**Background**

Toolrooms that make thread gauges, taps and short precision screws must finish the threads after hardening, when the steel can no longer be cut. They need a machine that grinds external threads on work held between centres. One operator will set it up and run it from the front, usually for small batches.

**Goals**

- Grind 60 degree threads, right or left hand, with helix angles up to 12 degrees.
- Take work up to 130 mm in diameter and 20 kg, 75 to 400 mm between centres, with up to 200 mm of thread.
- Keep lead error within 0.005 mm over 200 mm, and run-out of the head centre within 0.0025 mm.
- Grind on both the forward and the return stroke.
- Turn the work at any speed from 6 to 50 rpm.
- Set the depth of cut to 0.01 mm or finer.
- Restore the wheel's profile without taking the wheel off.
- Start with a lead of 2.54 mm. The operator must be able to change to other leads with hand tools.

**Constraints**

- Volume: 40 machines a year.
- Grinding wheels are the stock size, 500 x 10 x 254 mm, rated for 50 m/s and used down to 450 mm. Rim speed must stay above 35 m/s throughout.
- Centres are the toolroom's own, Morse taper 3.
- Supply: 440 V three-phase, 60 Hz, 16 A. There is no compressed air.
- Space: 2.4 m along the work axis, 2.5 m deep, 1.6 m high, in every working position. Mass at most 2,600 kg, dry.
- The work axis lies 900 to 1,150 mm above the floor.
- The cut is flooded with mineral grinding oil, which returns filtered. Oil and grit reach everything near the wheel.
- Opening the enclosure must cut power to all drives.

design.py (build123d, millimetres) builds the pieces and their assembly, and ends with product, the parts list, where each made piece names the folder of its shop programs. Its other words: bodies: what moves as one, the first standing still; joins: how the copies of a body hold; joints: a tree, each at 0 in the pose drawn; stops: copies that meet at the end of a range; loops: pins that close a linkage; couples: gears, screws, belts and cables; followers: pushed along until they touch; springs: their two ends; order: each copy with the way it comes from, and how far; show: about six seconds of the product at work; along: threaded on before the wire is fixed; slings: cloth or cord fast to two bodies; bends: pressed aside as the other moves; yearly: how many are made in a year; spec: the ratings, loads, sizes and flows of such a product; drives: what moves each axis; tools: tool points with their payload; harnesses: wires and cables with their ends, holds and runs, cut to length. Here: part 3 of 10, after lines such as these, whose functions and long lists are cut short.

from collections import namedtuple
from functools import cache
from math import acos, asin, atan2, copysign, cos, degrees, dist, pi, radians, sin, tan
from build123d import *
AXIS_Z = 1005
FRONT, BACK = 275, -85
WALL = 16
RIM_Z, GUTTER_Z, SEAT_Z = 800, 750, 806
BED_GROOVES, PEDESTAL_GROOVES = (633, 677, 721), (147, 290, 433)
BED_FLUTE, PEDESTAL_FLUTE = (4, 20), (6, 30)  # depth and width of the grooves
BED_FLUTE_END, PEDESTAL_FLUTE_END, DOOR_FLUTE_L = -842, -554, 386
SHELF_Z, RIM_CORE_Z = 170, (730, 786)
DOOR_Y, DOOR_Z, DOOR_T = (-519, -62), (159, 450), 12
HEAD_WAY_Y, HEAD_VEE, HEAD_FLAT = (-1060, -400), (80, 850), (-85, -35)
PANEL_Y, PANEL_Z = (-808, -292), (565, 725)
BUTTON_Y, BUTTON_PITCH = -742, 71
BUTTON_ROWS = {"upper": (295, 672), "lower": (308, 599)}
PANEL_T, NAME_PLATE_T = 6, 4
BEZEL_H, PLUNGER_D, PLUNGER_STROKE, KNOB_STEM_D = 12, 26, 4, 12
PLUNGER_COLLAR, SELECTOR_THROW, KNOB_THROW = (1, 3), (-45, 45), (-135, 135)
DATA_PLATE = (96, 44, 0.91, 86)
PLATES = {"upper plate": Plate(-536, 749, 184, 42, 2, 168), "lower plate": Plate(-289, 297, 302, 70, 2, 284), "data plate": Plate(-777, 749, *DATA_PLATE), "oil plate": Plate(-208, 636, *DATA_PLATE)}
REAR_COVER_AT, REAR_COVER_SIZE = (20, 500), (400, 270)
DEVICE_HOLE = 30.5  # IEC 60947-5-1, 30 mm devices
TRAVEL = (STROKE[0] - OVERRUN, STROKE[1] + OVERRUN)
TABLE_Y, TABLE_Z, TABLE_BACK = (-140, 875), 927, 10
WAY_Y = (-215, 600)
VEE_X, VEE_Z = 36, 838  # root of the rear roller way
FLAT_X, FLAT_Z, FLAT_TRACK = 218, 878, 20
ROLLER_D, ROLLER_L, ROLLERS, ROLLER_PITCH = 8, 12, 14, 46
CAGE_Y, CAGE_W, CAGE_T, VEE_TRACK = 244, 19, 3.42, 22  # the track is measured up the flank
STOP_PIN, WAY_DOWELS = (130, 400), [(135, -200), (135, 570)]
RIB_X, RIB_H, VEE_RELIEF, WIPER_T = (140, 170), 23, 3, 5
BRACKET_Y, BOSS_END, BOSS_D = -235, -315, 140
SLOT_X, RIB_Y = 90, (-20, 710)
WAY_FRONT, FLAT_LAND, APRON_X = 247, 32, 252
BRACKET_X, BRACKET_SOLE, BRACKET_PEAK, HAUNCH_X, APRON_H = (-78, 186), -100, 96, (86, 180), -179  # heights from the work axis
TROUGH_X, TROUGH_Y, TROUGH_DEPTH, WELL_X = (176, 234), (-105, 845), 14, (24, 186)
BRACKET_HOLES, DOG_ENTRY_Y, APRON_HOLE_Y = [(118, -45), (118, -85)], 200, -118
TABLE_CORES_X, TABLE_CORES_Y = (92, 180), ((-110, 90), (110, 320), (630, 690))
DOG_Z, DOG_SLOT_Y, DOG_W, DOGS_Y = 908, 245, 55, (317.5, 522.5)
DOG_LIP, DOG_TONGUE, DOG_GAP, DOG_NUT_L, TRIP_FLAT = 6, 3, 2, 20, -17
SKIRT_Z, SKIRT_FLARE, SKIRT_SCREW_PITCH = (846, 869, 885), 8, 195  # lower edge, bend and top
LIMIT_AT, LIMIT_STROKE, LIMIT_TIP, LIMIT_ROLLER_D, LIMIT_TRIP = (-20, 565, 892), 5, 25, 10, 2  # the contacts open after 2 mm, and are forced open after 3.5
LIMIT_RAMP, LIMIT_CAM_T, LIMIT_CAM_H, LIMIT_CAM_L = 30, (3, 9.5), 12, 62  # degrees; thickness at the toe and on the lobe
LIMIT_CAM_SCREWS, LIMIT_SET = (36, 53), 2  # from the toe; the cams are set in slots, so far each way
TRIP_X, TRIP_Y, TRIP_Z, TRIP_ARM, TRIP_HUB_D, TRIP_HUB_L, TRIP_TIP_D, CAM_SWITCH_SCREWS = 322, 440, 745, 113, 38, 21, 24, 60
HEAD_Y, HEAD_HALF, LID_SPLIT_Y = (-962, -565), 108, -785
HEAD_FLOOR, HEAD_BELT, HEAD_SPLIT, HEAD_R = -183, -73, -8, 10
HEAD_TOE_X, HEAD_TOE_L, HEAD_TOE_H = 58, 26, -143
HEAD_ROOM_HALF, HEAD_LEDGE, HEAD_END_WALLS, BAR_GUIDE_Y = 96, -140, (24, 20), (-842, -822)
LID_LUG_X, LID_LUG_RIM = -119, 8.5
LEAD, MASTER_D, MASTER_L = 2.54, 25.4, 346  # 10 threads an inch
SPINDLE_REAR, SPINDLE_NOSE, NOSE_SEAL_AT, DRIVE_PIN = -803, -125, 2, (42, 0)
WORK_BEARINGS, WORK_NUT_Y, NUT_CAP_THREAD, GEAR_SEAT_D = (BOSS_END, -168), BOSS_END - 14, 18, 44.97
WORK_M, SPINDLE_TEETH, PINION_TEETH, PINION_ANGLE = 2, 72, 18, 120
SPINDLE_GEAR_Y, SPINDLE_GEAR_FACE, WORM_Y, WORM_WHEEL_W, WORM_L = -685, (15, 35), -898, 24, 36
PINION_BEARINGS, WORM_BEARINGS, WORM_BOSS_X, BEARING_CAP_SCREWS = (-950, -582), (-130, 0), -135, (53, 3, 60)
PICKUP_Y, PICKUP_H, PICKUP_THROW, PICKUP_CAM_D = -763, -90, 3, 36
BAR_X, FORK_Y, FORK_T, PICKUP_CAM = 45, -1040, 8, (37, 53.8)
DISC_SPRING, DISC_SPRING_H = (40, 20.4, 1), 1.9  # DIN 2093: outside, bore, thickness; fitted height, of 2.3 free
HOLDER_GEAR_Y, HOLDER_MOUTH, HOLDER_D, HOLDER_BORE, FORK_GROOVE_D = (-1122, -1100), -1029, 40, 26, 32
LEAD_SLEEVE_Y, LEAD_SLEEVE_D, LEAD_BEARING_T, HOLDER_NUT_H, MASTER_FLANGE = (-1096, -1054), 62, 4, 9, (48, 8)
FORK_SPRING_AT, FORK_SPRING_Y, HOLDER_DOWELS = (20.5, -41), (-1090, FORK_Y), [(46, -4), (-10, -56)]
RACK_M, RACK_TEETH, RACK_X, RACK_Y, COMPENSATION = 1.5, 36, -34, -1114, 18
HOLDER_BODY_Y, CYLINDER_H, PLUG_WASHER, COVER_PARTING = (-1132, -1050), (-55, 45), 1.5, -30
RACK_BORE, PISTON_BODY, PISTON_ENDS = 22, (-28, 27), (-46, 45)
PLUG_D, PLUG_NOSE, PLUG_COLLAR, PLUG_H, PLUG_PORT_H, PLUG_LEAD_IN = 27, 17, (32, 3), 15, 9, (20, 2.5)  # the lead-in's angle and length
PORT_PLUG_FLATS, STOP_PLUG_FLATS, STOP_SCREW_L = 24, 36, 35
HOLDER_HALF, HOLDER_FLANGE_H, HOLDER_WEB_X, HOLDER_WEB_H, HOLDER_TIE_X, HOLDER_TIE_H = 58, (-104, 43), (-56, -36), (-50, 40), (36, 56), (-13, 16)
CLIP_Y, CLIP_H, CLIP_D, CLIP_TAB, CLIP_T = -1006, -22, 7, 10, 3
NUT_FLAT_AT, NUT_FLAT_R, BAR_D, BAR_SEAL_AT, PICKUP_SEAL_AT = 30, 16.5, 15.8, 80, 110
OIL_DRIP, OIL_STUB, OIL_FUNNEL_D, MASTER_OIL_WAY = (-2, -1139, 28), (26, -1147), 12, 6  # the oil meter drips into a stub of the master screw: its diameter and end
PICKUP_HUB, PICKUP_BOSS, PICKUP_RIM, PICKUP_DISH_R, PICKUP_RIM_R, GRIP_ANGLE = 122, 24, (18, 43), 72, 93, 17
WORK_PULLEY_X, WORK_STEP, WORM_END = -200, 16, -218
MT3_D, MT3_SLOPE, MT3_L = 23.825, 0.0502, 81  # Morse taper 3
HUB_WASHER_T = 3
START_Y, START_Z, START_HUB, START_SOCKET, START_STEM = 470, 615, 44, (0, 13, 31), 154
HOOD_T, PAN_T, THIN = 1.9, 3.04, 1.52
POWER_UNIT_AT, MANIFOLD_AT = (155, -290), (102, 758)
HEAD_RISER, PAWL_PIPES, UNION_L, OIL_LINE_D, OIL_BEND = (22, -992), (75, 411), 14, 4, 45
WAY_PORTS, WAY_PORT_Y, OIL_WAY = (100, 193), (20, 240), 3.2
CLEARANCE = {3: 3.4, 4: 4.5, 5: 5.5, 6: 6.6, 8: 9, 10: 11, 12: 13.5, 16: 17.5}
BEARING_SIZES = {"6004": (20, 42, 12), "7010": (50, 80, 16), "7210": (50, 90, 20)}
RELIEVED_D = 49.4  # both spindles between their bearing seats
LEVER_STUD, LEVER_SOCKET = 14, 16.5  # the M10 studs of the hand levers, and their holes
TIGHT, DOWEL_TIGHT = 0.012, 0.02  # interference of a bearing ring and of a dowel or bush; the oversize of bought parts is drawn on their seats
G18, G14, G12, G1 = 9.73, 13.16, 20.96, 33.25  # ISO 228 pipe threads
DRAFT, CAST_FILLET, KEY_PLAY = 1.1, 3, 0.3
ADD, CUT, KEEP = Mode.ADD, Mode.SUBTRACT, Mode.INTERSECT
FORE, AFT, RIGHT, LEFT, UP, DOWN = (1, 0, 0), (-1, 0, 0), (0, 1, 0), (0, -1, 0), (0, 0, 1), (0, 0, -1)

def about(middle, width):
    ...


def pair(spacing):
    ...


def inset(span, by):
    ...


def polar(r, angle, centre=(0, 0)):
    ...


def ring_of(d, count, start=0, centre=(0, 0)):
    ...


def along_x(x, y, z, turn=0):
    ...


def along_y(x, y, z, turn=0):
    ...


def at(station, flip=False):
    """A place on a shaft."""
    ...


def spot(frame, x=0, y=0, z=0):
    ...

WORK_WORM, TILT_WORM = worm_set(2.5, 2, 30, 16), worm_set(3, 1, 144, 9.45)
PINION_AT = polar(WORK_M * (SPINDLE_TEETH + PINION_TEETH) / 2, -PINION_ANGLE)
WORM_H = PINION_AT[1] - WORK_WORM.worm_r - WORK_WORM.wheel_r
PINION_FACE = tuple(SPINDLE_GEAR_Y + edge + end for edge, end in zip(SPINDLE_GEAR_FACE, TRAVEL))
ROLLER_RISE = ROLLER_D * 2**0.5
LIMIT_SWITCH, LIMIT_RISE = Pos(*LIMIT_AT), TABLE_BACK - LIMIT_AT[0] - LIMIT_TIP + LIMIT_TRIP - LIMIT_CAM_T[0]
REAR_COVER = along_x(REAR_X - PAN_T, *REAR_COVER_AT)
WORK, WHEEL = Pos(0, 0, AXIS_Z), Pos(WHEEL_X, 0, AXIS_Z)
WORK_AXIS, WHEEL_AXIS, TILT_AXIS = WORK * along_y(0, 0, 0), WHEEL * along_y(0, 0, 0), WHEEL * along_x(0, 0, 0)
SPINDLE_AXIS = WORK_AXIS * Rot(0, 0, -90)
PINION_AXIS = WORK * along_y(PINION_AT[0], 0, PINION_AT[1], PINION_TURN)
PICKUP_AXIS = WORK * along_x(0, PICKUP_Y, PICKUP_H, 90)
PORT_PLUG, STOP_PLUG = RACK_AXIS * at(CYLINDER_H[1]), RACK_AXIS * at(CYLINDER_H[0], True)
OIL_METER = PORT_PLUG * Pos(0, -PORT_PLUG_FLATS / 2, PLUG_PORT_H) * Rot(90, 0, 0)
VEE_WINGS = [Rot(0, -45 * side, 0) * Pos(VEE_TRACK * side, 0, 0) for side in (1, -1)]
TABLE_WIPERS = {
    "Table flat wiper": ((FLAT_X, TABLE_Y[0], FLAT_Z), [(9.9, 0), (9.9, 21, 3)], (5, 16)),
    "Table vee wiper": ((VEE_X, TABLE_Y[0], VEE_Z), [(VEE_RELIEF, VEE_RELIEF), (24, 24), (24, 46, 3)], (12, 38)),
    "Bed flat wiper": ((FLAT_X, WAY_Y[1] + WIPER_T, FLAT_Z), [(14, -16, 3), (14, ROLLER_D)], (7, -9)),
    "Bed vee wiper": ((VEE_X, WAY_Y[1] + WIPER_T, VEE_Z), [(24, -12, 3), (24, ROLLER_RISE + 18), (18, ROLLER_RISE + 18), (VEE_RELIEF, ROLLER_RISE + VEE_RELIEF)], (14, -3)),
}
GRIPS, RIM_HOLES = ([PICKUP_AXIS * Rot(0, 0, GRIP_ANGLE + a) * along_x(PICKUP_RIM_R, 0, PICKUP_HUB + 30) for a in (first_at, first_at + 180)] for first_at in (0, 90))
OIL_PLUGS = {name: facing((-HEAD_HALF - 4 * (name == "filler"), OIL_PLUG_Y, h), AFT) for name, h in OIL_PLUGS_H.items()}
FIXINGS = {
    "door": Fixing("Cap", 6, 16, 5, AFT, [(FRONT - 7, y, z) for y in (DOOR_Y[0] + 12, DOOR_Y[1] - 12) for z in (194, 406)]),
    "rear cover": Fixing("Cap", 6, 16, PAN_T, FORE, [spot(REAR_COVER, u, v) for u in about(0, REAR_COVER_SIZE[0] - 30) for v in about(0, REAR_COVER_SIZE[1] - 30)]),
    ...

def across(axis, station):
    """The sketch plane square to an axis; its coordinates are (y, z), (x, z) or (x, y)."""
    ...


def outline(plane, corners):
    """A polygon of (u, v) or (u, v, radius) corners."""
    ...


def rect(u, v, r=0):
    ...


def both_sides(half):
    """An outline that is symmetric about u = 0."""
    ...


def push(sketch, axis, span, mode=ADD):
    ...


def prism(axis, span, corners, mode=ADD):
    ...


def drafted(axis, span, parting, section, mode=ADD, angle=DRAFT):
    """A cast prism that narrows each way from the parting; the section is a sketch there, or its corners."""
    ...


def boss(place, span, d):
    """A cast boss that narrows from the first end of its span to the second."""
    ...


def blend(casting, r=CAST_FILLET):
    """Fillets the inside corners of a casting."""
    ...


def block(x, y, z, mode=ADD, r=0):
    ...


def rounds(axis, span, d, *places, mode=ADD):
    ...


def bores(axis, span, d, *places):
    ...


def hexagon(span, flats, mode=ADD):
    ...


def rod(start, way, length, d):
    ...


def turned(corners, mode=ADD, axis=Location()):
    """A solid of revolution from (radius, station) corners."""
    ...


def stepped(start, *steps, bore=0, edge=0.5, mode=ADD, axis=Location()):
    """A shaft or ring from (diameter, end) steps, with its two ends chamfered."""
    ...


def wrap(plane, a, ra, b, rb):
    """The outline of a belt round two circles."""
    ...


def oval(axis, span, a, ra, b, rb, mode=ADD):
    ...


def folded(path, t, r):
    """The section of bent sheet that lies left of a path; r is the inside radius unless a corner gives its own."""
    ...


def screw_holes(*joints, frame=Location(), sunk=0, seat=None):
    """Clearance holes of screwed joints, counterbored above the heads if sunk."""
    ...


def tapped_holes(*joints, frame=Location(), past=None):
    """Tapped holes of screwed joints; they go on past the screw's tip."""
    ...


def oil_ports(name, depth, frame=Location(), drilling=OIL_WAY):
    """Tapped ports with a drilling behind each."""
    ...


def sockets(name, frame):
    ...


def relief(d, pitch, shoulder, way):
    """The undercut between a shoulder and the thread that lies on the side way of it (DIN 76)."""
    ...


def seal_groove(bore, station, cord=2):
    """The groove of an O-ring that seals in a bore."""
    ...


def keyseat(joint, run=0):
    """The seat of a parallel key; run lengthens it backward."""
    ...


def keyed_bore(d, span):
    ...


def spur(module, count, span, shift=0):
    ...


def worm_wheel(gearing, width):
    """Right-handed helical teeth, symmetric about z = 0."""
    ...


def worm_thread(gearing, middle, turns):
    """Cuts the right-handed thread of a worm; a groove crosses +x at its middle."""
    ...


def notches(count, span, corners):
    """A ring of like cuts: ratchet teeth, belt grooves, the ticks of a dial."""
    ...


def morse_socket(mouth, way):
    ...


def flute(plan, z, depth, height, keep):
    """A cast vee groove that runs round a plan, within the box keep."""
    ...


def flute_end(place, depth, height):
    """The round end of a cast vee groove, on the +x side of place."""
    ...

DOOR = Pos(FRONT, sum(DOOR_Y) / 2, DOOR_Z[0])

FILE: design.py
def door_casting():
    width, groove, (depth, height) = DOOR_Y[1] - DOOR_Y[0], PEDESTAL_GROOVES[2] - DOOR_Z[0] - 3, PEDESTAL_FLUTE
    with BuildPart() as door:
        prism("X", (-DOOR_T, 0), rect(about(0, width), (0, DOOR_Z[1] - DOOR_Z[0]), 5))
        prism("Y", about(0, DOOR_FLUTE_L), [(1, groove - height / 2), (1, groove + height / 2), (-depth, groove)], CUT)
        for end, turn in zip(about(0, DOOR_FLUTE_L), (180, 0)):
            flute_end(along_x(0, end, groove, turn), depth, height)
    return door.part


def make_access_door():
    with BuildPart() as door:
        add(door_casting())
        screw_holes("door", frame=DOOR, sunk=7)
        tapped_holes("lower plate", frame=DOOR)
    return door.part


def make_rear_cover():
    with BuildPart() as cover:
        block(*[about(0, side) for side in REAR_COVER_SIZE], (0, PAN_T), r=12)
        screw_holes("rear cover", "tail bearing", frame=REAR_COVER)
    return cover.part


def name_plate(name):
    *_, width, height, field, spacing = PLATES[name]
    with BuildPart() as plate:
        block(about(0, width), about(0, height), (0, NAME_PLATE_T), r=2)
        block(about(0, width - 6), about(0, height - 6), (field, NAME_PLATE_T), CUT, 3.5)  # round corners
        bores("Z", (0, field), CLEARANCE[3], *pair(spacing))
    return plate.part


def make_upper_name_plate():
    return name_plate("upper plate")


def make_lower_name_plate():
    return name_plate("lower plate")


def make_data_plate():
    width, height, thickness, spacing = DATA_PLATE
    with BuildPart() as plate:
        block(about(0, width), about(0, height), (0, thickness), r=2)
        bores("Z", (0, thickness), CLEARANCE[3], *pair(spacing))
    return plate.part


PANEL = Pos(FRONT, 0, 0)


def panel_casting():
    upper, lower = (x - FRONT for x, _ in BUTTON_ROWS.values())
    with BuildPart() as panel:
        prism("Y", (PANEL_Y[0] + 18, PANEL_Y[1] + 6), [(0, 567), (lower, 570, 4), (lower, 630, 4), (upper, 644, 3), (upper, 698, 4), (PANEL_T, 711), (0, 711)])
        prism("X", (0, PANEL_T), rect(PANEL_Y, PANEL_Z, 12))
        prism("Y", (PANEL_Y[0] + 26, PANEL_Y[1]), [(0, 575), (lower - PANEL_T, 576), (lower - PANEL_T, 626), (upper - PANEL_T, 640), (upper - PANEL_T, 695), (0, 703)], CUT)
    return panel.part


def make_control_panel():
    with BuildPart() as panel:
        add(panel_casting())
        bores("X", (0, 40), DEVICE_HOLE, *[(BUTTON_Y + k * BUTTON_PITCH, z) for _, z in BUTTON_ROWS.values() for k in range(7)])  # 30 mm device holes
        screw_holes("control panel", frame=PANEL)
    return panel.part


def make_operator(kind):
    """The fixed part of a 30 mm oil-tight push button, rotary switch or lamp, or a blanking plug."""
    with BuildPart() as device:
        if kind == "blank":
            stepped(-14, (30, 0), (42, 2.5), edge=1)
        else:
            stepped(-16, (30, 0), (39, 5), (35, BEZEL_H), edge=1)
            block(about(0, 20), about(0, 20), (-48, -16))
        if kind == "button":
            stepped(PLUNGER_COLLAR[0] - PLUNGER_STROKE, (PLUNGER_D + 2, PLUNGER_COLLAR[1]), (PLUNGER_D + 0.2, BEZEL_H), edge=0, mode=CUT)
        if kind == "rotary":
            bores("Z", (0, BEZEL_H), KNOB_STEM_D + 0.1)
        if kind == "lamp":
            turned([(0, BEZEL_H), (15, BEZEL_H), (15, BEZEL_H + 7, 6), (0, BEZEL_H + 7)])
    return device.part


def make_plunger():
    with BuildPart() as plunger:
        stepped(PLUNGER_COLLAR[0], (PLUNGER_D + 1.8, PLUNGER_COLLAR[1]), (PLUNGER_D, BEZEL_H))
    return plunger.part


def make_selector_lever():
    with BuildPart() as lever:
        stepped(0, (KNOB_STEM_D, BEZEL_H + 0.2), (26, 17), edge=0)
        prism("X", about(0, 8), [(-20, 17), (14, 17), (12, 28, 3), (-20, 32, 3)])
    return lever.part


def make_speed_dial():
    with BuildPart() as dial:
        stepped(0, (KNOB_STEM_D, BEZEL_H + 0.2), (22, 18), (36, 34), edge=2)
        block(about(0, 7), about(0, 32), (34, 40), r=2)
    return dial.part


def make_ring_nut():
    with BuildPart() as nut:
        stepped(0, (38, 5), bore=30)
    return nut.part


POWER_UNIT = Pos(*POWER_UNIT_AT, SHELF_Z)


def make_power_unit():
    """Motor, pump, relief valve, filter, two solenoid valves and tank on one foot plate."""
    with BuildPart() as unit:
        block(about(0, 185), about(0, 300), (0, 4), r=8)
        block(about(0, 130), (-195, -25), (4, 160), r=15)
        block(about(0, 120), (-25, 25), (4, 140))
        stepped(25, (122, 175), (110, 195), edge=4, axis=along_y(0, 0, 75))
        block(about(0, 130), (-22, 22), (140, 230), r=4)
        rounds("Z", (160, 215), 60, (0, -90))
        rounds("Z", (160, 185), 36, (0, -160))
        block(about(0, 70), about(105, 70), (120, 176), r=6)
        sockets("Power unit", POWER_UNIT)
        screw_holes("power unit", frame=POWER_UNIT)
        oil_ports("power unit", 20, POWER_UNIT)
    return unit.part


def make_pipe_union(orifice=3):
    with BuildPart() as union:
        stepped(-6, (8, 0), (9, UNION_L - 2), (6, UNION_L - 1), (9, UNION_L))
        hexagon((0, 5), 10)
        bores("Z", (-6, -5), orifice)
        bores("Z", (-5, UNION_L), 3)
    return union.part


# =====================================================================================================
# Table
WAYS, WAY_WEB, FLAT_OIL_WAY = Pos(0, 0, SEAT_Z), 30, (sin(radians(25)), 0, cos(radians(25)))
WAY_GALLERY = FIXINGS["way gallery"].places[0][2] - SEAT_Z
VEE_OIL_WAYS = [((VEE_X + x, WAY_PORT_Y[0], WAY_GALLERY), (sin(radians(lean)), 0, cos(radians(lean)))) for x, lean in ((22, 0), (-10, -17))]  # to both flanks, above the rollers


def way_section():
    vee, flat, land, (near, far), (back, front) = VEE_Z - SEAT_Z, FLAT_Z - SEAT_Z, VEE_RELIEF, about(FLAT_X, FLAT_TRACK), about(FLAT_X, FLAT_LAND)
    return [(TABLE_BACK, 0), (WAY_FRONT, 0), (WAY_FRONT, flat - 6), (front, flat - 6), (front, flat + 2), (far, flat + 2), (far, flat), (near, flat), (near, flat + 2),
            (back, flat + 2), (back, flat - 10), (back + 9, flat - 18), (back - 3, WAY_WEB), (64, WAY_WEB), (64, vee + 24), (VEE_X + 24, vee + 24), (VEE_X + land, vee + land), (VEE_X + land, vee - land),
            (VEE_X - land, vee - land), (VEE_X - land, vee + land), (VEE_X - 24, vee + 24), (TABLE_BACK, vee + 24)]


def make_way_plate():
    with BuildPart() as plate:
        prism("Y", WAY_Y, way_section())
        # stop pin, dowels, eye bolts and oil ways
        bores("Z", (0, WAY_WEB), 12 - DOWEL_TIGHT, STOP_PIN)
        bores("Z", (0, WAY_WEB - 6), 10.02, *WAY_DOWELS)
        bores("Z", (0, WAY_WEB), 12, (STOP_PIN[0], -100), (STOP_PIN[0], 500))
        oil_ports("table ways", WAY_GALLERY + 1, WAYS)
        bores("X", (TABLE_BACK, WAY_PORTS[0] + 3), 4.2, (WAY_PORT_Y[0], WAY_GALLERY))
        for start, way in VEE_OIL_WAYS:
            add(rod(start, way, 50, OIL_WAY), mode=CUT)
        add(rod((WAY_PORTS[1], WAY_PORT_Y[1], 6), FLAT_OIL_WAY, 90, OIL_WAY + 0.3), mode=CUT)
        screw_holes("way plate", frame=WAYS, sunk=12)
        tapped_holes("way gallery", "way front", "bed wipers", frame=WAYS)
    return plate.part


def make_table_wiper(name):
    _, half, (u, v) = TABLE_WIPERS[name]
    with BuildPart() as wiper:
        prism("Z", (0, WIPER_T), both_sides(half))
        bores("Z", (0, WIPER_T), CLEARANCE[4], (-u, v), (u, v))
    return wiper.part


ROLLER_PLACES, POCKET_PLAY = [(k - (ROLLERS - 1) / 2) * ROLLER_PITCH for k in range(ROLLERS)], 0.4


def make_roller_cage():
    with BuildPart() as cage:
        with BuildSketch():
            RectangleRounded(CAGE_W, ROLLERS * ROLLER_PITCH, 3)
            with GridLocations(0, ROLLER_PITCH, 1, ROLLERS):
                Rectangle(ROLLER_L + POCKET_PLAY, ROLLER_D + POCKET_PLAY, mode=CUT)
        extrude(amount=CAGE_T)
    return cage.part


def make_vee_cage():
    """One strip, bent to the vee: each wing keeps the other, with its rollers, from sliding down its flank."""
    edge = polar(VEE_TRACK + CAGE_W / 2, 45)
    with BuildPart() as cage:
        prism("Y", about(0, ROLLERS * ROLLER_PITCH), folded([(-edge[0], edge[1]), (0, 0), edge], CAGE_T, CAGE_T))
        with Locations(*[wing * Pos(0, y, CAGE_T / 2) for wing in VEE_WINGS for y in ROLLER_PLACES]):
            Box(ROLLER_L + POCKET_PLAY, ROLLER_D + POCKET_PLAY, ROLLER_D, mode=CUT)
    return cage.part


def make_way_roller():
    with BuildPart() as roller:
        stepped(-ROLLER_L / 2, (ROLLER_D, ROLLER_L / 2))
    return roller.part


TABLE_TOP, TABLE_VEE, TABLE_FLAT, TABLE_BELLY = TABLE_Z - AXIS_Z, VEE_Z + ROLLER_RISE - AXIS_Z, FLAT_Z + ROLLER_D - AXIS_Z, -155
TABLE_SECTION = [(TABLE_BACK, TABLE_TOP), (TABLE_BACK, TABLE_VEE + 20), *[(VEE_X + x, TABLE_VEE + abs(x)) for x in (-20, -VEE_RELIEF, VEE_RELIEF, 20)], (70, TABLE_VEE + 20), (84, TABLE_BELLY),
                 (188, TABLE_BELLY), (196, TABLE_FLAT), (240, TABLE_FLAT), (APRON_X, TABLE_FLAT - 9), (APRON_X, APRON_H), (FRONT, APRON_H), (FRONT, TABLE_TOP)]
TABLE_RIB = [(RIB_X[0], TABLE_TOP), (RIB_X[1], TABLE_TOP), (RIB_X[1], TABLE_TOP + RIB_H), (RIB_X[0] + RIB_H, TABLE_TOP + RIB_H)]
# Grooves along the table: the apron's, DIN 650 slots of 14 for the tailstock and 10 for the dogs, a chip groove
TABLE_GROOVES = [
    (TABLE_Y, [(FRONT, -168), (FRONT - 9, -163), (FRONT - 9, -152), (FRONT, -149)]),
    (inset(RIB_Y, -5), [(SLOT_X + x, TABLE_TOP + z) for x, z in both_sides([(12, -23), (12, -14), (7, -14), (7, 0)])]),
    ((DOG_SLOT_Y, TABLE_Y[1]), [(FRONT + x, DOG_Z - AXIS_Z + z) for z, x in both_sides([(8.5, -14), (8.5, -6), (5, -6), (5, 0)])]),
    (inset(RIB_Y, -5), rect((112, 118), (TABLE_TOP - 3, TABLE_TOP))),
]
TABLE_BORES = (BEARING_SIZES["7010"][1] - TIGHT, 72)
STOP_SLOT, STOP_SLOT_DEPTH = rect(about(STOP_PIN[0], 14), (STOP_PIN[1] - TRAVEL[1] - 6, STOP_PIN[1] - TRAVEL[0] + 6), 6), 14


def table_casting(stock=0):
    (back, front), (near, far), above, floor = BRACKET_X, TROUGH_X, TABLE_TOP + 9, TABLE_TOP - TROUGH_DEPTH
    with BuildPart() as table:
        # spindle bracket on its haunch
        prism("Y", (BRACKET_Y, TABLE_Y[0]), [(back, BRACKET_SOLE, 60), (front, BRACKET_SOLE), (front, -34, 36), (0, BRACKET_PEAK, 78), (back, 40, 50)])
        fillet(table.faces().sort_by(Axis.Y)[0].edges(), 8)
        rounds("Y", (BOSS_END - stock, BRACKET_Y + 1), BOSS_D)
        prism("X", HAUNCH_X, [(BRACKET_Y + 12, BRACKET_SOLE + 1), (BRACKET_Y + 40, -128, 40), (TABLE_Y[0], TABLE_BELLY + 8), (TABLE_Y[0], BRACKET_SOLE + 1)])
        # slide with its vee, flat, apron, rib and troughs
        for span, corners in (((TABLE_Y[0], TABLE_Y[1] + stock), TABLE_SECTION), (RIB_Y, TABLE_RIB)):
            section = outline(across("Y", span[0]), corners)
            push(offset(section, stock, kind=Kind.INTERSECTION, mode=Mode.PRIVATE) if stock else section, "Y", span)
        prism("Y", TROUGH_Y, [(near, above), (near, TABLE_TOP), *[(x, floor) for x in inset(TROUGH_X, 10)], (far, TABLE_TOP), (far, above)], CUT)
        block(WELL_X, (TROUGH_Y[0], RIB_Y[0]), (floor, above), CUT, 10)
        block(WELL_X, (RIB_Y[1], TROUGH_Y[1]), (floor - TROUGH_DEPTH, above), CUT, 10)
        for y in TABLE_CORES_Y:
            block(TABLE_CORES_X, y, (TABLE_BELLY - 9, TABLE_TOP - 42), CUT, 15)
        bores("Y", (BOSS_END - stock, TABLE_Y[0]), TABLE_BORES[1] - 2 * stock)
    return table.part


def make_table():
    with BuildPart() as table:
        add(table_casting())
        for span, corners in TABLE_GROOVES:
            prism("Y", span, corners, CUT)
        bores("X", (FRONT - 14, FRONT), 18, (DOG_ENTRY_Y, DOG_Z - AXIS_Z))
        bores("X", (FRONT - 14, FRONT), 10, (APRON_HOLE_Y, DOG_Z - AXIS_Z + 6))
        bores("Y", (BRACKET_Y, BRACKET_Y + 16), 8, *BRACKET_HOLES)
        # stop slot and work spindle seats
        prism("Z", (TABLE_BELLY, TABLE_BELLY + STOP_SLOT_DEPTH), STOP_SLOT, CUT)
        stepped(BOSS_END, (TABLE_BORES[0], WORK_BEARINGS[0] + 16), (TABLE_BORES[1], WORK_BEARINGS[1]), (TABLE_BORES[0], TABLE_Y[0]), edge=0, mode=CUT, axis=along_y(0, 0, 0))
        tapped_holes("nose ring", "slot end", "near tail stop", "far tail stop", "table wipers", "way skirt", "limit cam", frame=WORK)
    return table.part


WAY_SKIRT = Pos(TABLE_BACK, 0, 0)


def make_way_skirt():
    """Hangs over the rear way, and sheds the wheel's spray into the sump."""
    low, bend, top = SKIRT_Z
    with BuildPart() as skirt:
        prism("Y", TABLE_Y, folded([(-SKIRT_FLARE, low), (0, bend), (0, top)], THIN, THIN))
        screw_holes("way skirt", frame=WAY_SKIRT)
    return skirt.part


def make_limit_cam():
    toe, lobe = LIMIT_CAM_T
    with BuildPart() as cam:
        prism("Z", about(0, LIMIT_CAM_H), [(0, 0), (0, LIMIT_CAM_L), (-lobe, LIMIT_CAM_L), (-lobe, (lobe - toe) / tan(radians(LIMIT_RAMP))), (-toe, 0)])
        with BuildSketch(across("X", -lobe)) as slots:
            with Locations(*[(y, 0) for y in LIMIT_CAM_SCREWS]):
                SlotCenterToCenter(2 * LIMIT_SET, CLEARANCE[5])
        push(slots.sketch, "X", (0, lobe), CUT)
    return cam.part

def make_limit_switch():
    foot = RIM_Z - LIMIT_AT[2]
    with BuildPart() as switch:
        block((-36, 0), about(0, 58), (foot, foot + 6), r=4)
        block((-36, 0), about(0, 30), (foot, 14), r=3)
        rounds("X", (0, 10), 16)
        bores("X", (-LIMIT_STROKE - 10, 10), 10.1)
        bores("X", (-LIMIT_STROKE - 10, -7), 14)
        screw_holes("limit switch", frame=LIMIT_SWITCH)
    return switch.part


def make_limit_plunger():
    axle = LIMIT_TIP - LIMIT_ROLLER_D / 2
    with BuildPart() as plunger:
        stepped(-10, (13, -7), (10, axle + 1), axis=along_x(0, 0, 0))
        rounds("Z", about(0, 4), LIMIT_ROLLER_D - 0.02, (axle, 0))
    return plunger.part


def make_dog():
    arm = TRIP_Z + TRIP_ARM - DOG_Z
    with BuildPart() as dog:
        prism("Y", about(0, DOG_W), [(0, 24), (0, -36), (30, -36, 8.5), (36, arm - 11, 4), (58, arm - 11, 8), (58, -8, 4), (42, 24, 4)])
        block((0, DOG_TONGUE + 1), about(0, DOG_W), about(0, 10), CUT)
        bores("X", (0, 22), CLEARANCE[8])
        bores("X", (22, 60), 14.5)
        bores("Y", about(0, DOG_W), 8, (TRIP_X - FRONT, arm))
    return dog.part


def make_dog_nut():
    with BuildPart() as nut:
        prism("Y", about(0, DOG_NUT_L), [(x, z) for z, x in both_sides([(7.5, -13), (7.5, -DOG_LIP), (4.95, -DOG_LIP), (4.95, DOG_TONGUE)])])
        bores("X", (-13, DOG_TONGUE), 8)
    return nut.part


def make_switch_case():
    with BuildPart() as case:
        block(about(0, 76), about(0, 40), (0, 6), r=12)
        stepped(6, (40, 36), edge=1)
        bores("Z", (10, 36), 12.1)
        bores("Z", (0, 6), CLEARANCE[5], *pair(CAM_SWITCH_SCREWS))
    return case.part


def make_switch_shaft():
    with BuildPart() as shaft:
        stepped(10, (12, 62))
    return shaft.part


def trip_lever_casting():
    """With stock on its bosses."""
    with BuildPart() as lever:
        drafted("Z", about(0, 18), 0, wrap(Plane.XY, (0, 0), 17, (0, TRIP_ARM), 9), angle=3)
        for end in about(0, TRIP_HUB_L + 4):
            boss(Location(), (0, end), TRIP_HUB_D)
            boss(Pos(0, TRIP_ARM), (0, end), TRIP_TIP_D - 2 * abs(end) * tan(radians(2)))
        blend(lever.part)
    return lever.part


def make_trip_lever():
    with BuildPart() as lever:
        add(trip_lever_casting())
        block(about(0, 60), (TRIP_FLAT, TRIP_ARM + TRIP_TIP_D), about(0, TRIP_HUB_L), KEEP)
        bores("Z", about(0, TRIP_HUB_L), 12)
        tapped_holes("trip lever", frame=along_x(TRIP_X, TRIP_Y, TRIP_Z))
    return lever.part


START_SEAT = Pos(*START_SOCKET) * Rot(-45, 0, 0)


def make_start_hub():
    with BuildPart() as hub:
        turned([(0, 0), (20, 0), (20, 24), (6, 38), (0, 38)])
        bores("Z", (0, 18), 12)
        tapped_holes("start hub", frame=along_x(FRONT + START_HUB, START_Y, START_Z))
        add(START_SEAT * rod((0, 0, 1), DOWN, LEVER_SOCKET + 1, 10), mode=CUT)
    return hub.part


def lever_stem(length):
    """A stem of bright bar with an M10 stud for the hub and an M8 stud for the knob."""
    with BuildPart() as lever:
        stepped(-LEVER_STUD, (10, 0), (12.7, length), (8, length + 11))
        relief(10, 1.5, 0, -1)
        relief(8, 1.25, length, 1)
    return lever.part


def make_ball_knob(d):
    with BuildPart() as knob:
        with Locations((0, 0, round((d**2 / 4 - 7**2) ** 0.5))):
            Sphere(d / 2)
        block(about(0, d), about(0, d), (-d, 0), CUT)
        bores("Z", (0, 15), 8)
    return knob.part


def make_start_lever():
    return lever_stem(START_STEM)


# =====================================================================================================
# Work spindle and lead mechanism
def make_work_spindle():
    gear_seat = SPINDLE_GEAR_Y + SPINDLE_GEAR_FACE[1]
    with BuildPart() as spindle:
        stepped(SPINDLE_REAR, (45, SPINDLE_REAR + NUT_CAP_THREAD), (GEAR_SEAT_D, gear_seat), (47.95, WORK_NUT_Y), (50, WORK_BEARINGS[0] + 1), (50 + TIGHT, WORK_BEARINGS[0] + 18), (RELIEVED_D, WORK_BEARINGS[1]),
                (50 + TIGHT, WORK_BEARINGS[1] + 16), (58, WORK_BEARINGS[1] + 20), (62, SPINDLE_NOSE))
        stepped(SPINDLE_REAR, (36, SPINDLE_REAR + 56), (27, SPINDLE_REAR + MASTER_L + 10), (18, SPINDLE_NOSE), edge=0, mode=CUT)
        morse_socket(SPINDLE_NOSE, -1)
        keyseat("spindle gear", run=30)
        tapped_holes("driver", "master nut", frame=SPINDLE_AXIS)
    return spindle.part


def make_nose_ring():
    with BuildPart() as ring:
        stepped(-12, (79.9, 0), (116, 9), bore=62.4)
        bores("Z", (-12, -6), 72)
        bores("Z", (NOSE_SEAL_AT, 9), 75)
        screw_holes("nose ring", frame=WORK_AXIS * at(TABLE_Y[0]), sunk=7)
    return ring.part


def make_driver_plate():
    with BuildPart() as plate:
        stepped(0, (110, 12), bore=28)
        bores("Z", (0, 12), 10 - DOWEL_TIGHT, DRIVE_PIN)
        screw_holes("driver", frame=SPINDLE_AXIS * at(SPINDLE_NOSE), sunk=7)
    return plate.part


def make_centre():
    with BuildPart() as centre:
        turned([(0, -MT3_L), ((MT3_D - MT3_L * MT3_SLOPE) / 2, -MT3_L), ((MT3_D + 5 * MT3_SLOPE) / 2, 5), (12, 23), (0.3, 43.3), (0, 43.3)])
    return centre.part


def make_spindle_gear():
    with BuildPart() as gear:
        spur(WORK_M, SPINDLE_TEETH, SPINDLE_GEAR_FACE)
        rounds("Z", (0, SPINDLE_GEAR_FACE[0]), 72)
        keyed_bore(45, (0, SPINDLE_GEAR_FACE[1]))
        tapped_holes("spindle gear", frame=SPINDLE_AXIS * at(SPINDLE_GEAR_Y))
    return gear.part


def make_master_nut():
    with BuildPart() as nut:
        stepped(-6, (42, 0), (35.98, 54), bore=MASTER_D)
        block(about(0, 30), (-20, -NUT_FLAT_R), about(NUT_FLAT_AT, 12), CUT)
    return nut.part


def make_nut_cap():
    with BuildPart() as cap:
        stepped(-10, (56, 14), bore=30)
        stepped(-6, (43.4, -3), (45, 14), edge=0, mode=CUT)
        add([rod((*p, -4), (*p, 0), 5, 6.2) for p in ring_of(49, 4)], mode=CUT)  # for a pin spanner
    return cap.part


def make_master_screw():
    """Its shank is thicker than its thread, so that it comes out to the left through the holder, which stays in place.

    It is fitted with the funnel up. Oil runs through it into the spindle's bore, where the thread dips in it, and leaves through the nut wherever the table stands.
    """
    funnel, flange = OIL_DRIP[1] - HOLDER_MOUTH, MASTER_SEAT - MASTER_FLANGE[1]
    with BuildPart() as screw:
        stepped(OIL_STUB[1] - HOLDER_MOUTH, (OIL_STUB[0], flange), (MASTER_FLANGE[0], MASTER_SEAT), (HOLDER_BORE - 0.01, 0), edge=0)
        turned([(0, 0), (10.5, 0), (10.5, 4), (MASTER_D / 2, 5), (MASTER_D / 2, MASTER_L), (11, MASTER_L + 2), (0, MASTER_L + 2)])
        bores("Z", (funnel, MASTER_L + 2), MASTER_OIL_WAY)
        bores("Y", (-OIL_STUB[0], MASTER_OIL_WAY / 2 + 1), OIL_FUNNEL_D, (0, funnel))
        screw_holes("master screw", frame=WORK_AXIS * at(HOLDER_MOUTH))
    return screw.part


MASTER_SEAT, HOLDER_NUT_Y = HOLDER_GEAR_Y[0] - HOLDER_MOUTH, LEAD_SLEEVE_Y[1] + LEAD_BEARING_T


def make_screw_holder():
    with BuildPart() as holder:
        spur(RACK_M, RACK_TEETH, HOLDER_GEAR_Y)
        stepped(HOLDER_GEAR_Y[0], (HOLDER_D - 0.03, HOLDER_NUT_Y - 1), (HOLDER_D, FORK_Y), (FORK_GROOVE_D, FORK_Y + FORK_T + 0.1), (37.5, HOLDER_MOUTH))
        bores("Z", (HOLDER_GEAR_Y[0], HOLDER_MOUTH), HOLDER_BORE)
        tapped_holes("master screw", frame=WORK_AXIS)
    return holder.part


def make_lead_sleeve():
    """The holder turns in it between two preloaded thrust bearings. It slides for the pick-up, and is then clamped in the bracket."""
    with BuildPart() as sleeve:
        stepped(LEAD_SLEEVE_Y[0], (LEAD_SLEEVE_D - 0.02, LEAD_SLEEVE_Y[1]), bore=HOLDER_D)
    return sleeve.part


def make_holder_nut():
    with BuildPart() as nut:
        stepped(0, (58, HOLDER_NUT_H), bore=HOLDER_D)
        notches(4, (0, HOLDER_NUT_H), rect((26.5, 30), about(0, 6)))
    return nut.part


HOLDER_FLANGE, HOLDER_SPOT_FACE, HOLDER_SEAT_X, HOLDER_SEAT_W = HEAD_Y[0] - FIXINGS["holder bracket"].grip, 17.5, 38, 25


def holder_bracket_casting(stock=0):
    """Parted along the work axis; the flange's face and the cylinder's ends are machined."""
    with BuildPart() as bracket:
        drafted("Z", HOLDER_FLANGE_H, 0, rect(about(0, 2 * HOLDER_HALF), (HOLDER_FLANGE - 4, HEAD_Y[0] + 4), 3))
        drafted("Z", inset(CYLINDER_H, PLUG_WASHER - stock), 0, rect(about(0, 2 * HOLDER_HALF), HOLDER_BODY_Y, 3))
        for x, h in ((HOLDER_WEB_X, HOLDER_WEB_H), (HOLDER_TIE_X, HOLDER_TIE_H)):
            drafted("Z", h, 0, rect(x, (HOLDER_BODY_Y[1] - 5, HOLDER_FLANGE + 5)))
        blend(bracket.part)
        if not stock:
            split(bisect_by=across("Y", HEAD_Y[0]))
    return bracket.part


def make_holder_bracket():
    low, high = CYLINDER_H
    with BuildPart() as bracket:
        add(holder_bracket_casting())
        bores("Y", (HOLDER_BODY_Y[0], HEAD_Y[0]), LEAD_SLEEVE_D)
        bores("Y", (HOLDER_FLANGE - 5, HEAD_Y[0]), 17, (BAR_X, PICKUP_H))
        bores("Y", (FORK_SPRING_Y[0], HEAD_Y[0]), 17, FORK_SPRING_AT)
        bores("Y", (HOLDER_FLANGE - 5, HEAD_Y[0]), 8.02, *HOLDER_DOWELS)
        bores("X", (-HOLDER_HALF, 0), 16, (sum(LEAD_SLEEVE_Y) / 2, 0))
        stepped(low, (PLUG_D, low + PLUG_NOSE + 1), (RACK_BORE, high - PLUG_NOSE - 1), (PLUG_D, high), edge=0, mode=CUT, axis=Pos(RACK_X, RACK_Y, 0))
        screw_holes("holder bracket", frame=WORK)
        *beside_web, (x, _, z) = FIXINGS["holder bracket"].places
        bores("Y", (HOLDER_FLANGE - 5, HOLDER_FLANGE), HOLDER_SPOT_FACE, (x, z - AXIS_Z))
        for *_, z in beside_web:
            prism("X", (HOLDER_SEAT_X, HOLDER_HALF), rect((HOLDER_FLANGE - 12, HOLDER_FLANGE), about(z - AXIS_Z, HOLDER_SEAT_W), 4.8), CUT)
        tapped_holes("pipe clip", frame=WORK, past=3)
    return bracket.part


def make_pipe_clip():
    with BuildPart() as clip:
        block((-CLIP_TAB - 5, 0), about(0, 10), (0, CLIP_T))
        prism("Y", about(0, 10), both_sides([(CLIP_D / 2, 0), (CLIP_D / 2, CLIP_D, 3)]))
        bores("Y", about(0, 10), OIL_LINE_D, (0, CLIP_D / 2))
        bores("Z", (0, CLIP_T), CLEARANCE[4], (-CLIP_TAB, 0))
    return clip.part


PISTON_RINGS, RACK_FLAT, RACK_GAPS, RACK_LINE = inset(PISTON_ENDS, 3.5), (-19, PISTON_BODY[1] + 1.5), range(-3, 6), -RACK_X - RACK_M * RACK_TEETH / 2
GLIDE_RING, GLIDE_SQUEEZE = (20, 15.1, 2.2), 0.35  # bore, groove diameter and width; the rings run in the two plugs, and pass the bracket's bore and the gear's window untouched


def make_rack_piston():
    line, pitch = RACK_LINE, pi * RACK_M
    root, tip = (pitch / 4 + 0.05 + h * tan(radians(20)) for h in (-1.25 * RACK_M, 4))
    with BuildPart() as piston:
        stepped(PISTON_ENDS[0], (GLIDE_RING[0] - 0.4, PISTON_BODY[0]), (RACK_BORE - 0.03, PISTON_BODY[1]), (GLIDE_RING[0] - 0.4, PISTON_ENDS[1]))
        for z in PISTON_RINGS:
            turned(rect((GLIDE_RING[1] / 2, GLIDE_RING[0]), about(z, GLIDE_RING[2])), CUT)
        block((line + RACK_M, RACK_BORE), about(0, RACK_BORE), RACK_FLAT, CUT)
        for k in RACK_GAPS:
            prism("Y", about(0, 22), [(line - 1.25 * RACK_M, k * pitch - root), (line + 4, k * pitch - tip), (line + 4, k * pitch + tip), (line - 1.25 * RACK_M, k * pitch + root)], CUT)
    return piston.part


def cylinder_plug(flats):
    """A plug that is the cylinder of one end of the rack piston; its floor ends the stroke with the ring still in the bore."""
    r, (angle, length) = GLIDE_RING[0] / 2, PLUG_LEAD_IN
    stepped(-PLUG_NOSE, (PLUG_D - 2.2, 6 - PLUG_NOSE), (PLUG_D, 0), PLUG_COLLAR, edge=0)
    hexagon((PLUG_COLLAR[1], PLUG_H), flats)
    relief(PLUG_D, 1.5, 0, -1)
    turned([(0, -PLUG_NOSE), (r + length * tan(radians(angle)), -PLUG_NOSE), (r, length - PLUG_NOSE), (r, 0), (0, 0)], CUT)


def make_port_plug():
    with BuildPart() as plug:
        cylinder_plug(PORT_PLUG_FLATS)
        turned([(11, PLUG_H), (15, PLUG_H), (15, PLUG_H - 4)], CUT)
        bores("Z", (0, PLUG_PORT_H), 5.5)
        bores("Y", about(0, PORT_PLUG_FLATS), 8, (0, PLUG_PORT_H))
    return plug.part


def make_stop_plug():
    beside = GLIDE_RING[0] / 2 - 3
    with BuildPart() as plug:
        cylinder_plug(STOP_PLUG_FLATS)
        bores("Z", (0, PLUG_H), 6)
        bores("Z", (0, PLUG_PORT_H), OIL_WAY, (0, -beside))
        oil_ports("compensator bottom", STOP_PLUG_FLATS / 2 - beside, STOP_PLUG)
    return plug.part


def make_slide_bar():
    with BuildPart() as bar:
        stepped(0, (BAR_D - 0.04, PICKUP_Y - PICKUP_CAM_D / 2 - FORK_Y - FORK_T))
        seal_groove(BAR_D, BAR_SEAL_AT)
        bores("Z", (0, 16), 8)
    return bar.part


def make_fork():
    with BuildPart() as fork:
        oval("Z", (0, FORK_T), (0, 0), 25, (BAR_X, -PICKUP_H), 11)
        oval("Z", (0, FORK_T), (0, 0), FORK_GROOVE_D / 2 + 0.2, (-BAR_X, PICKUP_H), FORK_GROOVE_D / 2 + 0.2, CUT)
        bores("Z", (0, FORK_T), CLEARANCE[8], (BAR_X, -PICKUP_H))
    return fork.part


def make_pickup_shaft():
    with BuildPart() as shaft:
        rounds("Z", PICKUP_CAM, PICKUP_CAM_D, (PICKUP_THROW, 0))
        stepped(PICKUP_CAM[0], (19.96, PICKUP_HUB), (15.98, 145), (12, 158 + HUB_WASHER_T))
        relief(12, 1.75, 145, 1)
        seal_groove(20, PICKUP_SEAL_AT)
        keyseat("pickup")
    return shaft.part


def make_disc_spring():
    """Draws the eccentric against its boss, and so keeps the pick-up wheel where it is set."""
    outside, bore, thickness = DISC_SPRING
    with BuildPart() as spring:
        turned([(bore / 2, DISC_SPRING_H - thickness), (outside / 2, 0), (outside / 2, thickness), (bore / 2, DISC_SPRING_H)])
    return spring.part


def pickup_handwheel_casting(stock=0):
    rim, edge, (back, front), hub = PICKUP_RIM_R + stock, 0 if stock else 2, inset(PICKUP_RIM, -stock), PICKUP_BOSS + stock
    with BuildPart() as wheel:
        turned([(0, -stock), (24 - stock / 5, -stock), (26, 10, 4), (70, 14), (PICKUP_DISH_R, 15.5), *[(PICKUP_DISH_R, back)] * (not stock), (rim + stock / 3, back, edge), (rim, front, edge),
                (75 + 0.4 * stock, front), (68, 25, 10), (24, 20, 4), (19 - 1.25 * stock, hub), (0, hub)])
    return wheel.part


def make_pickup_handwheel():
    with BuildPart() as wheel:
        add(pickup_handwheel_casting())
        keyed_bore(16, (0, PICKUP_BOSS))
        for place, d in zip(GRIPS + RIM_HOLES, (6, 6, 9, 9)):
            stepped(-13, (d, 0), edge=0, mode=CUT, axis=(PICKUP_AXIS * at(PICKUP_HUB)).inverse() * place)
    return wheel.part


def make_grip_screw():
    with BuildPart() as screw:
        stepped(-11, (6, 0), (8, 32), (13, 38))
        hexagon((34.5, 38), 4, CUT)
    return screw.part


def make_long_pinion():
    with BuildPart() as pinion:
        stepped(PINION_BEARINGS[0], (20 + TIGHT, PINION_BEARINGS[0] + 12), (25, WORM_Y + 12), (30, -586), (25, PINION_BEARINGS[1]), (20 + TIGHT, PINION_BEARINGS[1] + 12))
        spur(WORK_M, PINION_TEETH, PINION_FACE)
        keyseat("worm wheel")
    return pinion.part


def make_work_worm_wheel():
    with BuildPart() as wheel:
        add(worm_wheel(WORK_WORM, WORM_WHEEL_W))
        rounds("Z", (-28, -12), 52)
        keyed_bore(25, (-28, 12))
        tapped_holes("worm wheel", frame=PINION_AXIS * at(WORM_Y))
    return wheel.part


def make_work_worm():
    middle = PINION_AT[0]
    with BuildPart() as worm:
        stepped(WORM_END, (12, WORK_PULLEY_X + 1), (16, WORK_PULLEY_X + 3 * WORK_STEP), (20 + TIGHT, WORM_BEARINGS[0] + 12), (25, -108), (19.5, middle - WORM_L / 2),
                (2 * (WORK_WORM.worm_r + WORK_WORM.module), middle + WORM_L / 2), (19.5, -5))
        relief(12, 1.75, WORK_PULLEY_X + 1, -1)
        worm_thread(WORK_WORM, middle, 3)
        stepped(-8, (19.5, -6), (25, WORM_BEARINGS[1]), (20 + TIGHT, WORM_BEARINGS[1] + 12))
        keyseat("worm pulley")
    return worm.part


def bearing_cap(bore):
    with BuildPart() as cap:
        stepped(-5, (41.95, 0), (63, 5), bore=bore)
        bores("Z", (-5, -2), 36)
        bores("Z", (0, 5), CLEARANCE[4], *ring_of(*BEARING_CAP_SCREWS))
    return cap.part


def make_seat_plug():
    with BuildPart() as plug:
        stepped(HEAD_Y[0] + 0.1, (42.03, PINION_BEARINGS[0]))
        bores("Z", about(PINION_BEARINGS[0], 6), 36)
    return plug.part


def make_pinion_cap():
    return bearing_cap(0)


def make_worm_cap():
    with BuildPart() as cap:
        add(bearing_cap(22))
        bores("Z", (0, 5), 30)
    return cap.part


# =====================================================================================================
# Workhead housings and drive
HEAD_UPSTAND, HEAD_BOSS_D, PICKUP_BOSS_X = 58, 84, (PICKUP_CAM[1], PICKUP_HUB - DISC_SPRING_H)
HEAD_SEATS = [(60 - DOWEL_TIGHT, (0, 0), (HEAD_Y[0], HEAD_Y[1] + 20)), (42 - TIGHT, PINION_AT, HEAD_Y)]
HEAD_VEE_CUT = [(HEAD_VEE[0] + x, HEAD_VEE[1] - AXIS_Z - h) for x, h in ((-30, 30), (40, 30), (40, 22), (22, 22), (0, 0))]


def workhead_casting():
    floor, half, (left, right) = HEAD_FLOOR + WALL, HEAD_ROOM_HALF, HEAD_END_WALLS
    with BuildPart() as head:
        block(about(0, 2 * HEAD_HALF), HEAD_Y, (HEAD_FLOOR, HEAD_BELT), r=HEAD_R)
        flute(rect(about(0, 2 * HEAD_HALF), HEAD_Y, HEAD_R), HEAD_BELT - 3, 3, 6, ((60, 120), inset(HEAD_Y, -5)))
        block(about(0, 2 * HEAD_HALF + 8), HEAD_Y, (HEAD_BELT, HEAD_SPLIT), r=HEAD_R)
        block(HEAD_FLAT, inset(HEAD_Y, HEAD_R), (RIM_Z - AXIS_Z, HEAD_FLOOR))
        block((HEAD_TOE_X, HEAD_HALF), (HEAD_Y[1] - right, HEAD_Y[1] + HEAD_TOE_L), (HEAD_FLOOR, HEAD_TOE_H), r=4)
        # gear room
        prism("Y", (HEAD_Y[0] + left, HEAD_Y[1] - right), [(-half, floor, 8), (45, floor, 8), (66, HEAD_LEDGE, 8), (half, HEAD_LEDGE, 8), (half, 0), (-half, 0)], CUT)
        prism("Y", (HEAD_Y[0], HEAD_Y[0] + left), rect(about(0, 2 * HEAD_UPSTAND), (-20, 46), 8))
        rounds("Y", about(HEAD_Y[1], 2 * right), HEAD_BOSS_D)
        rounds("X", (WORM_BOSS_X, -90), 66, (WORM_Y, WORM_H))
        prism("X", (WORM_BEARINGS[1], 24), [(WORM_Y - 30, floor - 1), (WORM_Y + 30, floor - 1), (WORM_Y + 30, WORM_H + 30, 20), (WORM_Y - 30, WORM_H + 30, 20)])
        rounds("X", PICKUP_BOSS_X, 40, (PICKUP_Y, PICKUP_H))
        prism("Y", BAR_GUIDE_Y, rect((31, 100), about(PICKUP_H, 28), 8))
        for x, y, _ in FIXINGS["left lid"].places + FIXINGS["right lid"].places:
            block((x - LID_LUG_RIM, -100), about(y, 24), (HEAD_SPLIT - 20, HEAD_SPLIT), r=6)
    return head.part


def make_workhead():
    with BuildPart() as head:
        add(workhead_casting())
        prism("Y", inset(HEAD_Y, -30), HEAD_VEE_CUT, CUT)
        # seats and oil plugs
        add([plug * rod((0, 0, 0), DOWN, 24, G18) for plug in OIL_PLUGS.values()], mode=CUT)
        for d, centre, span in HEAD_SEATS:
            bores("Y", span, d, centre)
        stepped(WORM_BOSS_X, (42 - TIGHT, WORM_BEARINGS[1] + 12), (36, 24), edge=0, mode=CUT, axis=along_x(0, WORM_Y, WORM_H))
        bores("X", PICKUP_BOSS_X, 20, (PICKUP_Y, PICKUP_H))
        bores("Y", (HEAD_Y[0], -800), BAR_D, (BAR_X, PICKUP_H))
        bores("Y", (HEAD_Y[0], HEAD_Y[0] + 16), 8 - DOWEL_TIGHT, *HOLDER_DOWELS)
        screw_holes("workhead", frame=WORK)
        tapped_holes("pinion cap", "worm cap", "left lid", "right lid", "holder bracket", "end cover", frame=WORK)
    return head.part


def make_screw_plug(d, flats, window=0):
    with BuildPart() as plug:
        stepped(-8, (d, 0), (flats + 4, 2))
        hexagon((2, 7), flats)
        if window:
            bores("Z", (5, 7), window)
    return plug.part


LID_PARTING = HEAD_SPLIT - 4
# closed end, open end, height, half outline of the notch in the closed end
LIDS = {"left lid": (HEAD_Y[0], LID_SPLIT_Y - 0.5, 110, [(HEAD_UPSTAND + 3, -20), (HEAD_UPSTAND + 1.5, 47.5, 8)]),
        "right lid": (HEAD_Y[1], LID_SPLIT_Y + 0.5, 114, [(HEAD_BOSS_D / 2 + 2.5, -20), (HEAD_BOSS_D / 2 + 1, HEAD_BOSS_D / 2 + 2, HEAD_BOSS_D / 2)])}


def lid_casting(which, hollow=True):
    """With stock on its sole and its open end."""
    closed, seam, top, notch = LIDS[which]
    way, lean, foot = (1 if seam > closed else -1), tan(radians(DRAFT)), LID_PARTING

    def hood(wall, past):
        half, eaves, rise = HEAD_HALF + 1.5 - wall, top - 58 - wall / 2, (top - foot) * lean
        with BuildPart() as body:
            prism("Y", inset(sorted((closed, seam)), -20), both_sides([(half, foot), (half - (eaves - foot) * lean, eaves, 6), (41 - 0.4 * wall, top - wall, 6)]))
            prism("X", about(0, 300), [(closed + way * wall, foot), (closed + way * (wall + rise), top), (seam + way * past, top), (seam + way * (past + rise), foot)], KEEP)
            fillet([e for e in body.faces().sort_by(Axis.Y)[min(0, way)].edges() if e.center().Z > foot + 1], 3)
        return body.part

    outside, inside = hood(0, 2), hood(8, 10)
    with BuildPart() as lid:
        add(outside)
        for x, y, _ in FIXINGS[which].places:
            drafted("Z", (foot, HEAD_SPLIT + FIXINGS[which].grip), foot, rect((x - LID_LUG_RIM, -96), about(y, 24), 6), angle=2)
        blend(lid.part)
        if hollow:
            add(inside, mode=CUT)
            prism("Y", about(closed, 30), both_sides(notch), CUT)
    return lid.part


def workhead_lid(which):
    with BuildPart() as lid:
        add(lid_casting(which))
        block(about(0, 300), sorted(LIDS[which][:2]), (HEAD_SPLIT, 150), KEEP)
        screw_holes(which, frame=WORK)
    return lid.part


def make_left_lid():
    return workhead_lid("left lid")


def make_oil_meter():
    """Screwed into the compensator's upper port. At each stroke of the table it gives one drop to the master screw's funnel."""
    x, y, z = spot(OIL_METER.inverse() * WORK, *OIL_DRIP)
    with BuildPart() as meter:
        stepped(-7, (8, 1))
        hexagon((0, z + 5), 10)
        with BuildLine() as path:
            FilletPolyline((0, 0, z), (x, 0, z), (x, y, z), radius=10)
        with BuildSketch(Plane((0, 0, z), z_dir=FORE)):
            Circle(1.5)
        sweep(path=path.line)
    return meter.part


def make_right_lid():
    return workhead_lid("right lid")


COVER_HALF, COVER_H, COVER_WALL = 73, (-131, 75), 6
COVER_SLOT = rect(about(HEAD_RISER[0], 20), (HEAD_RISER[1] - 10, HEAD_Y[0] + 10), 8)  # for the oil pipes
COVER_EAR_Y, COVER_EAR_H = HEAD_Y[0] - FIXINGS["end cover"].grip, (-108, -12)
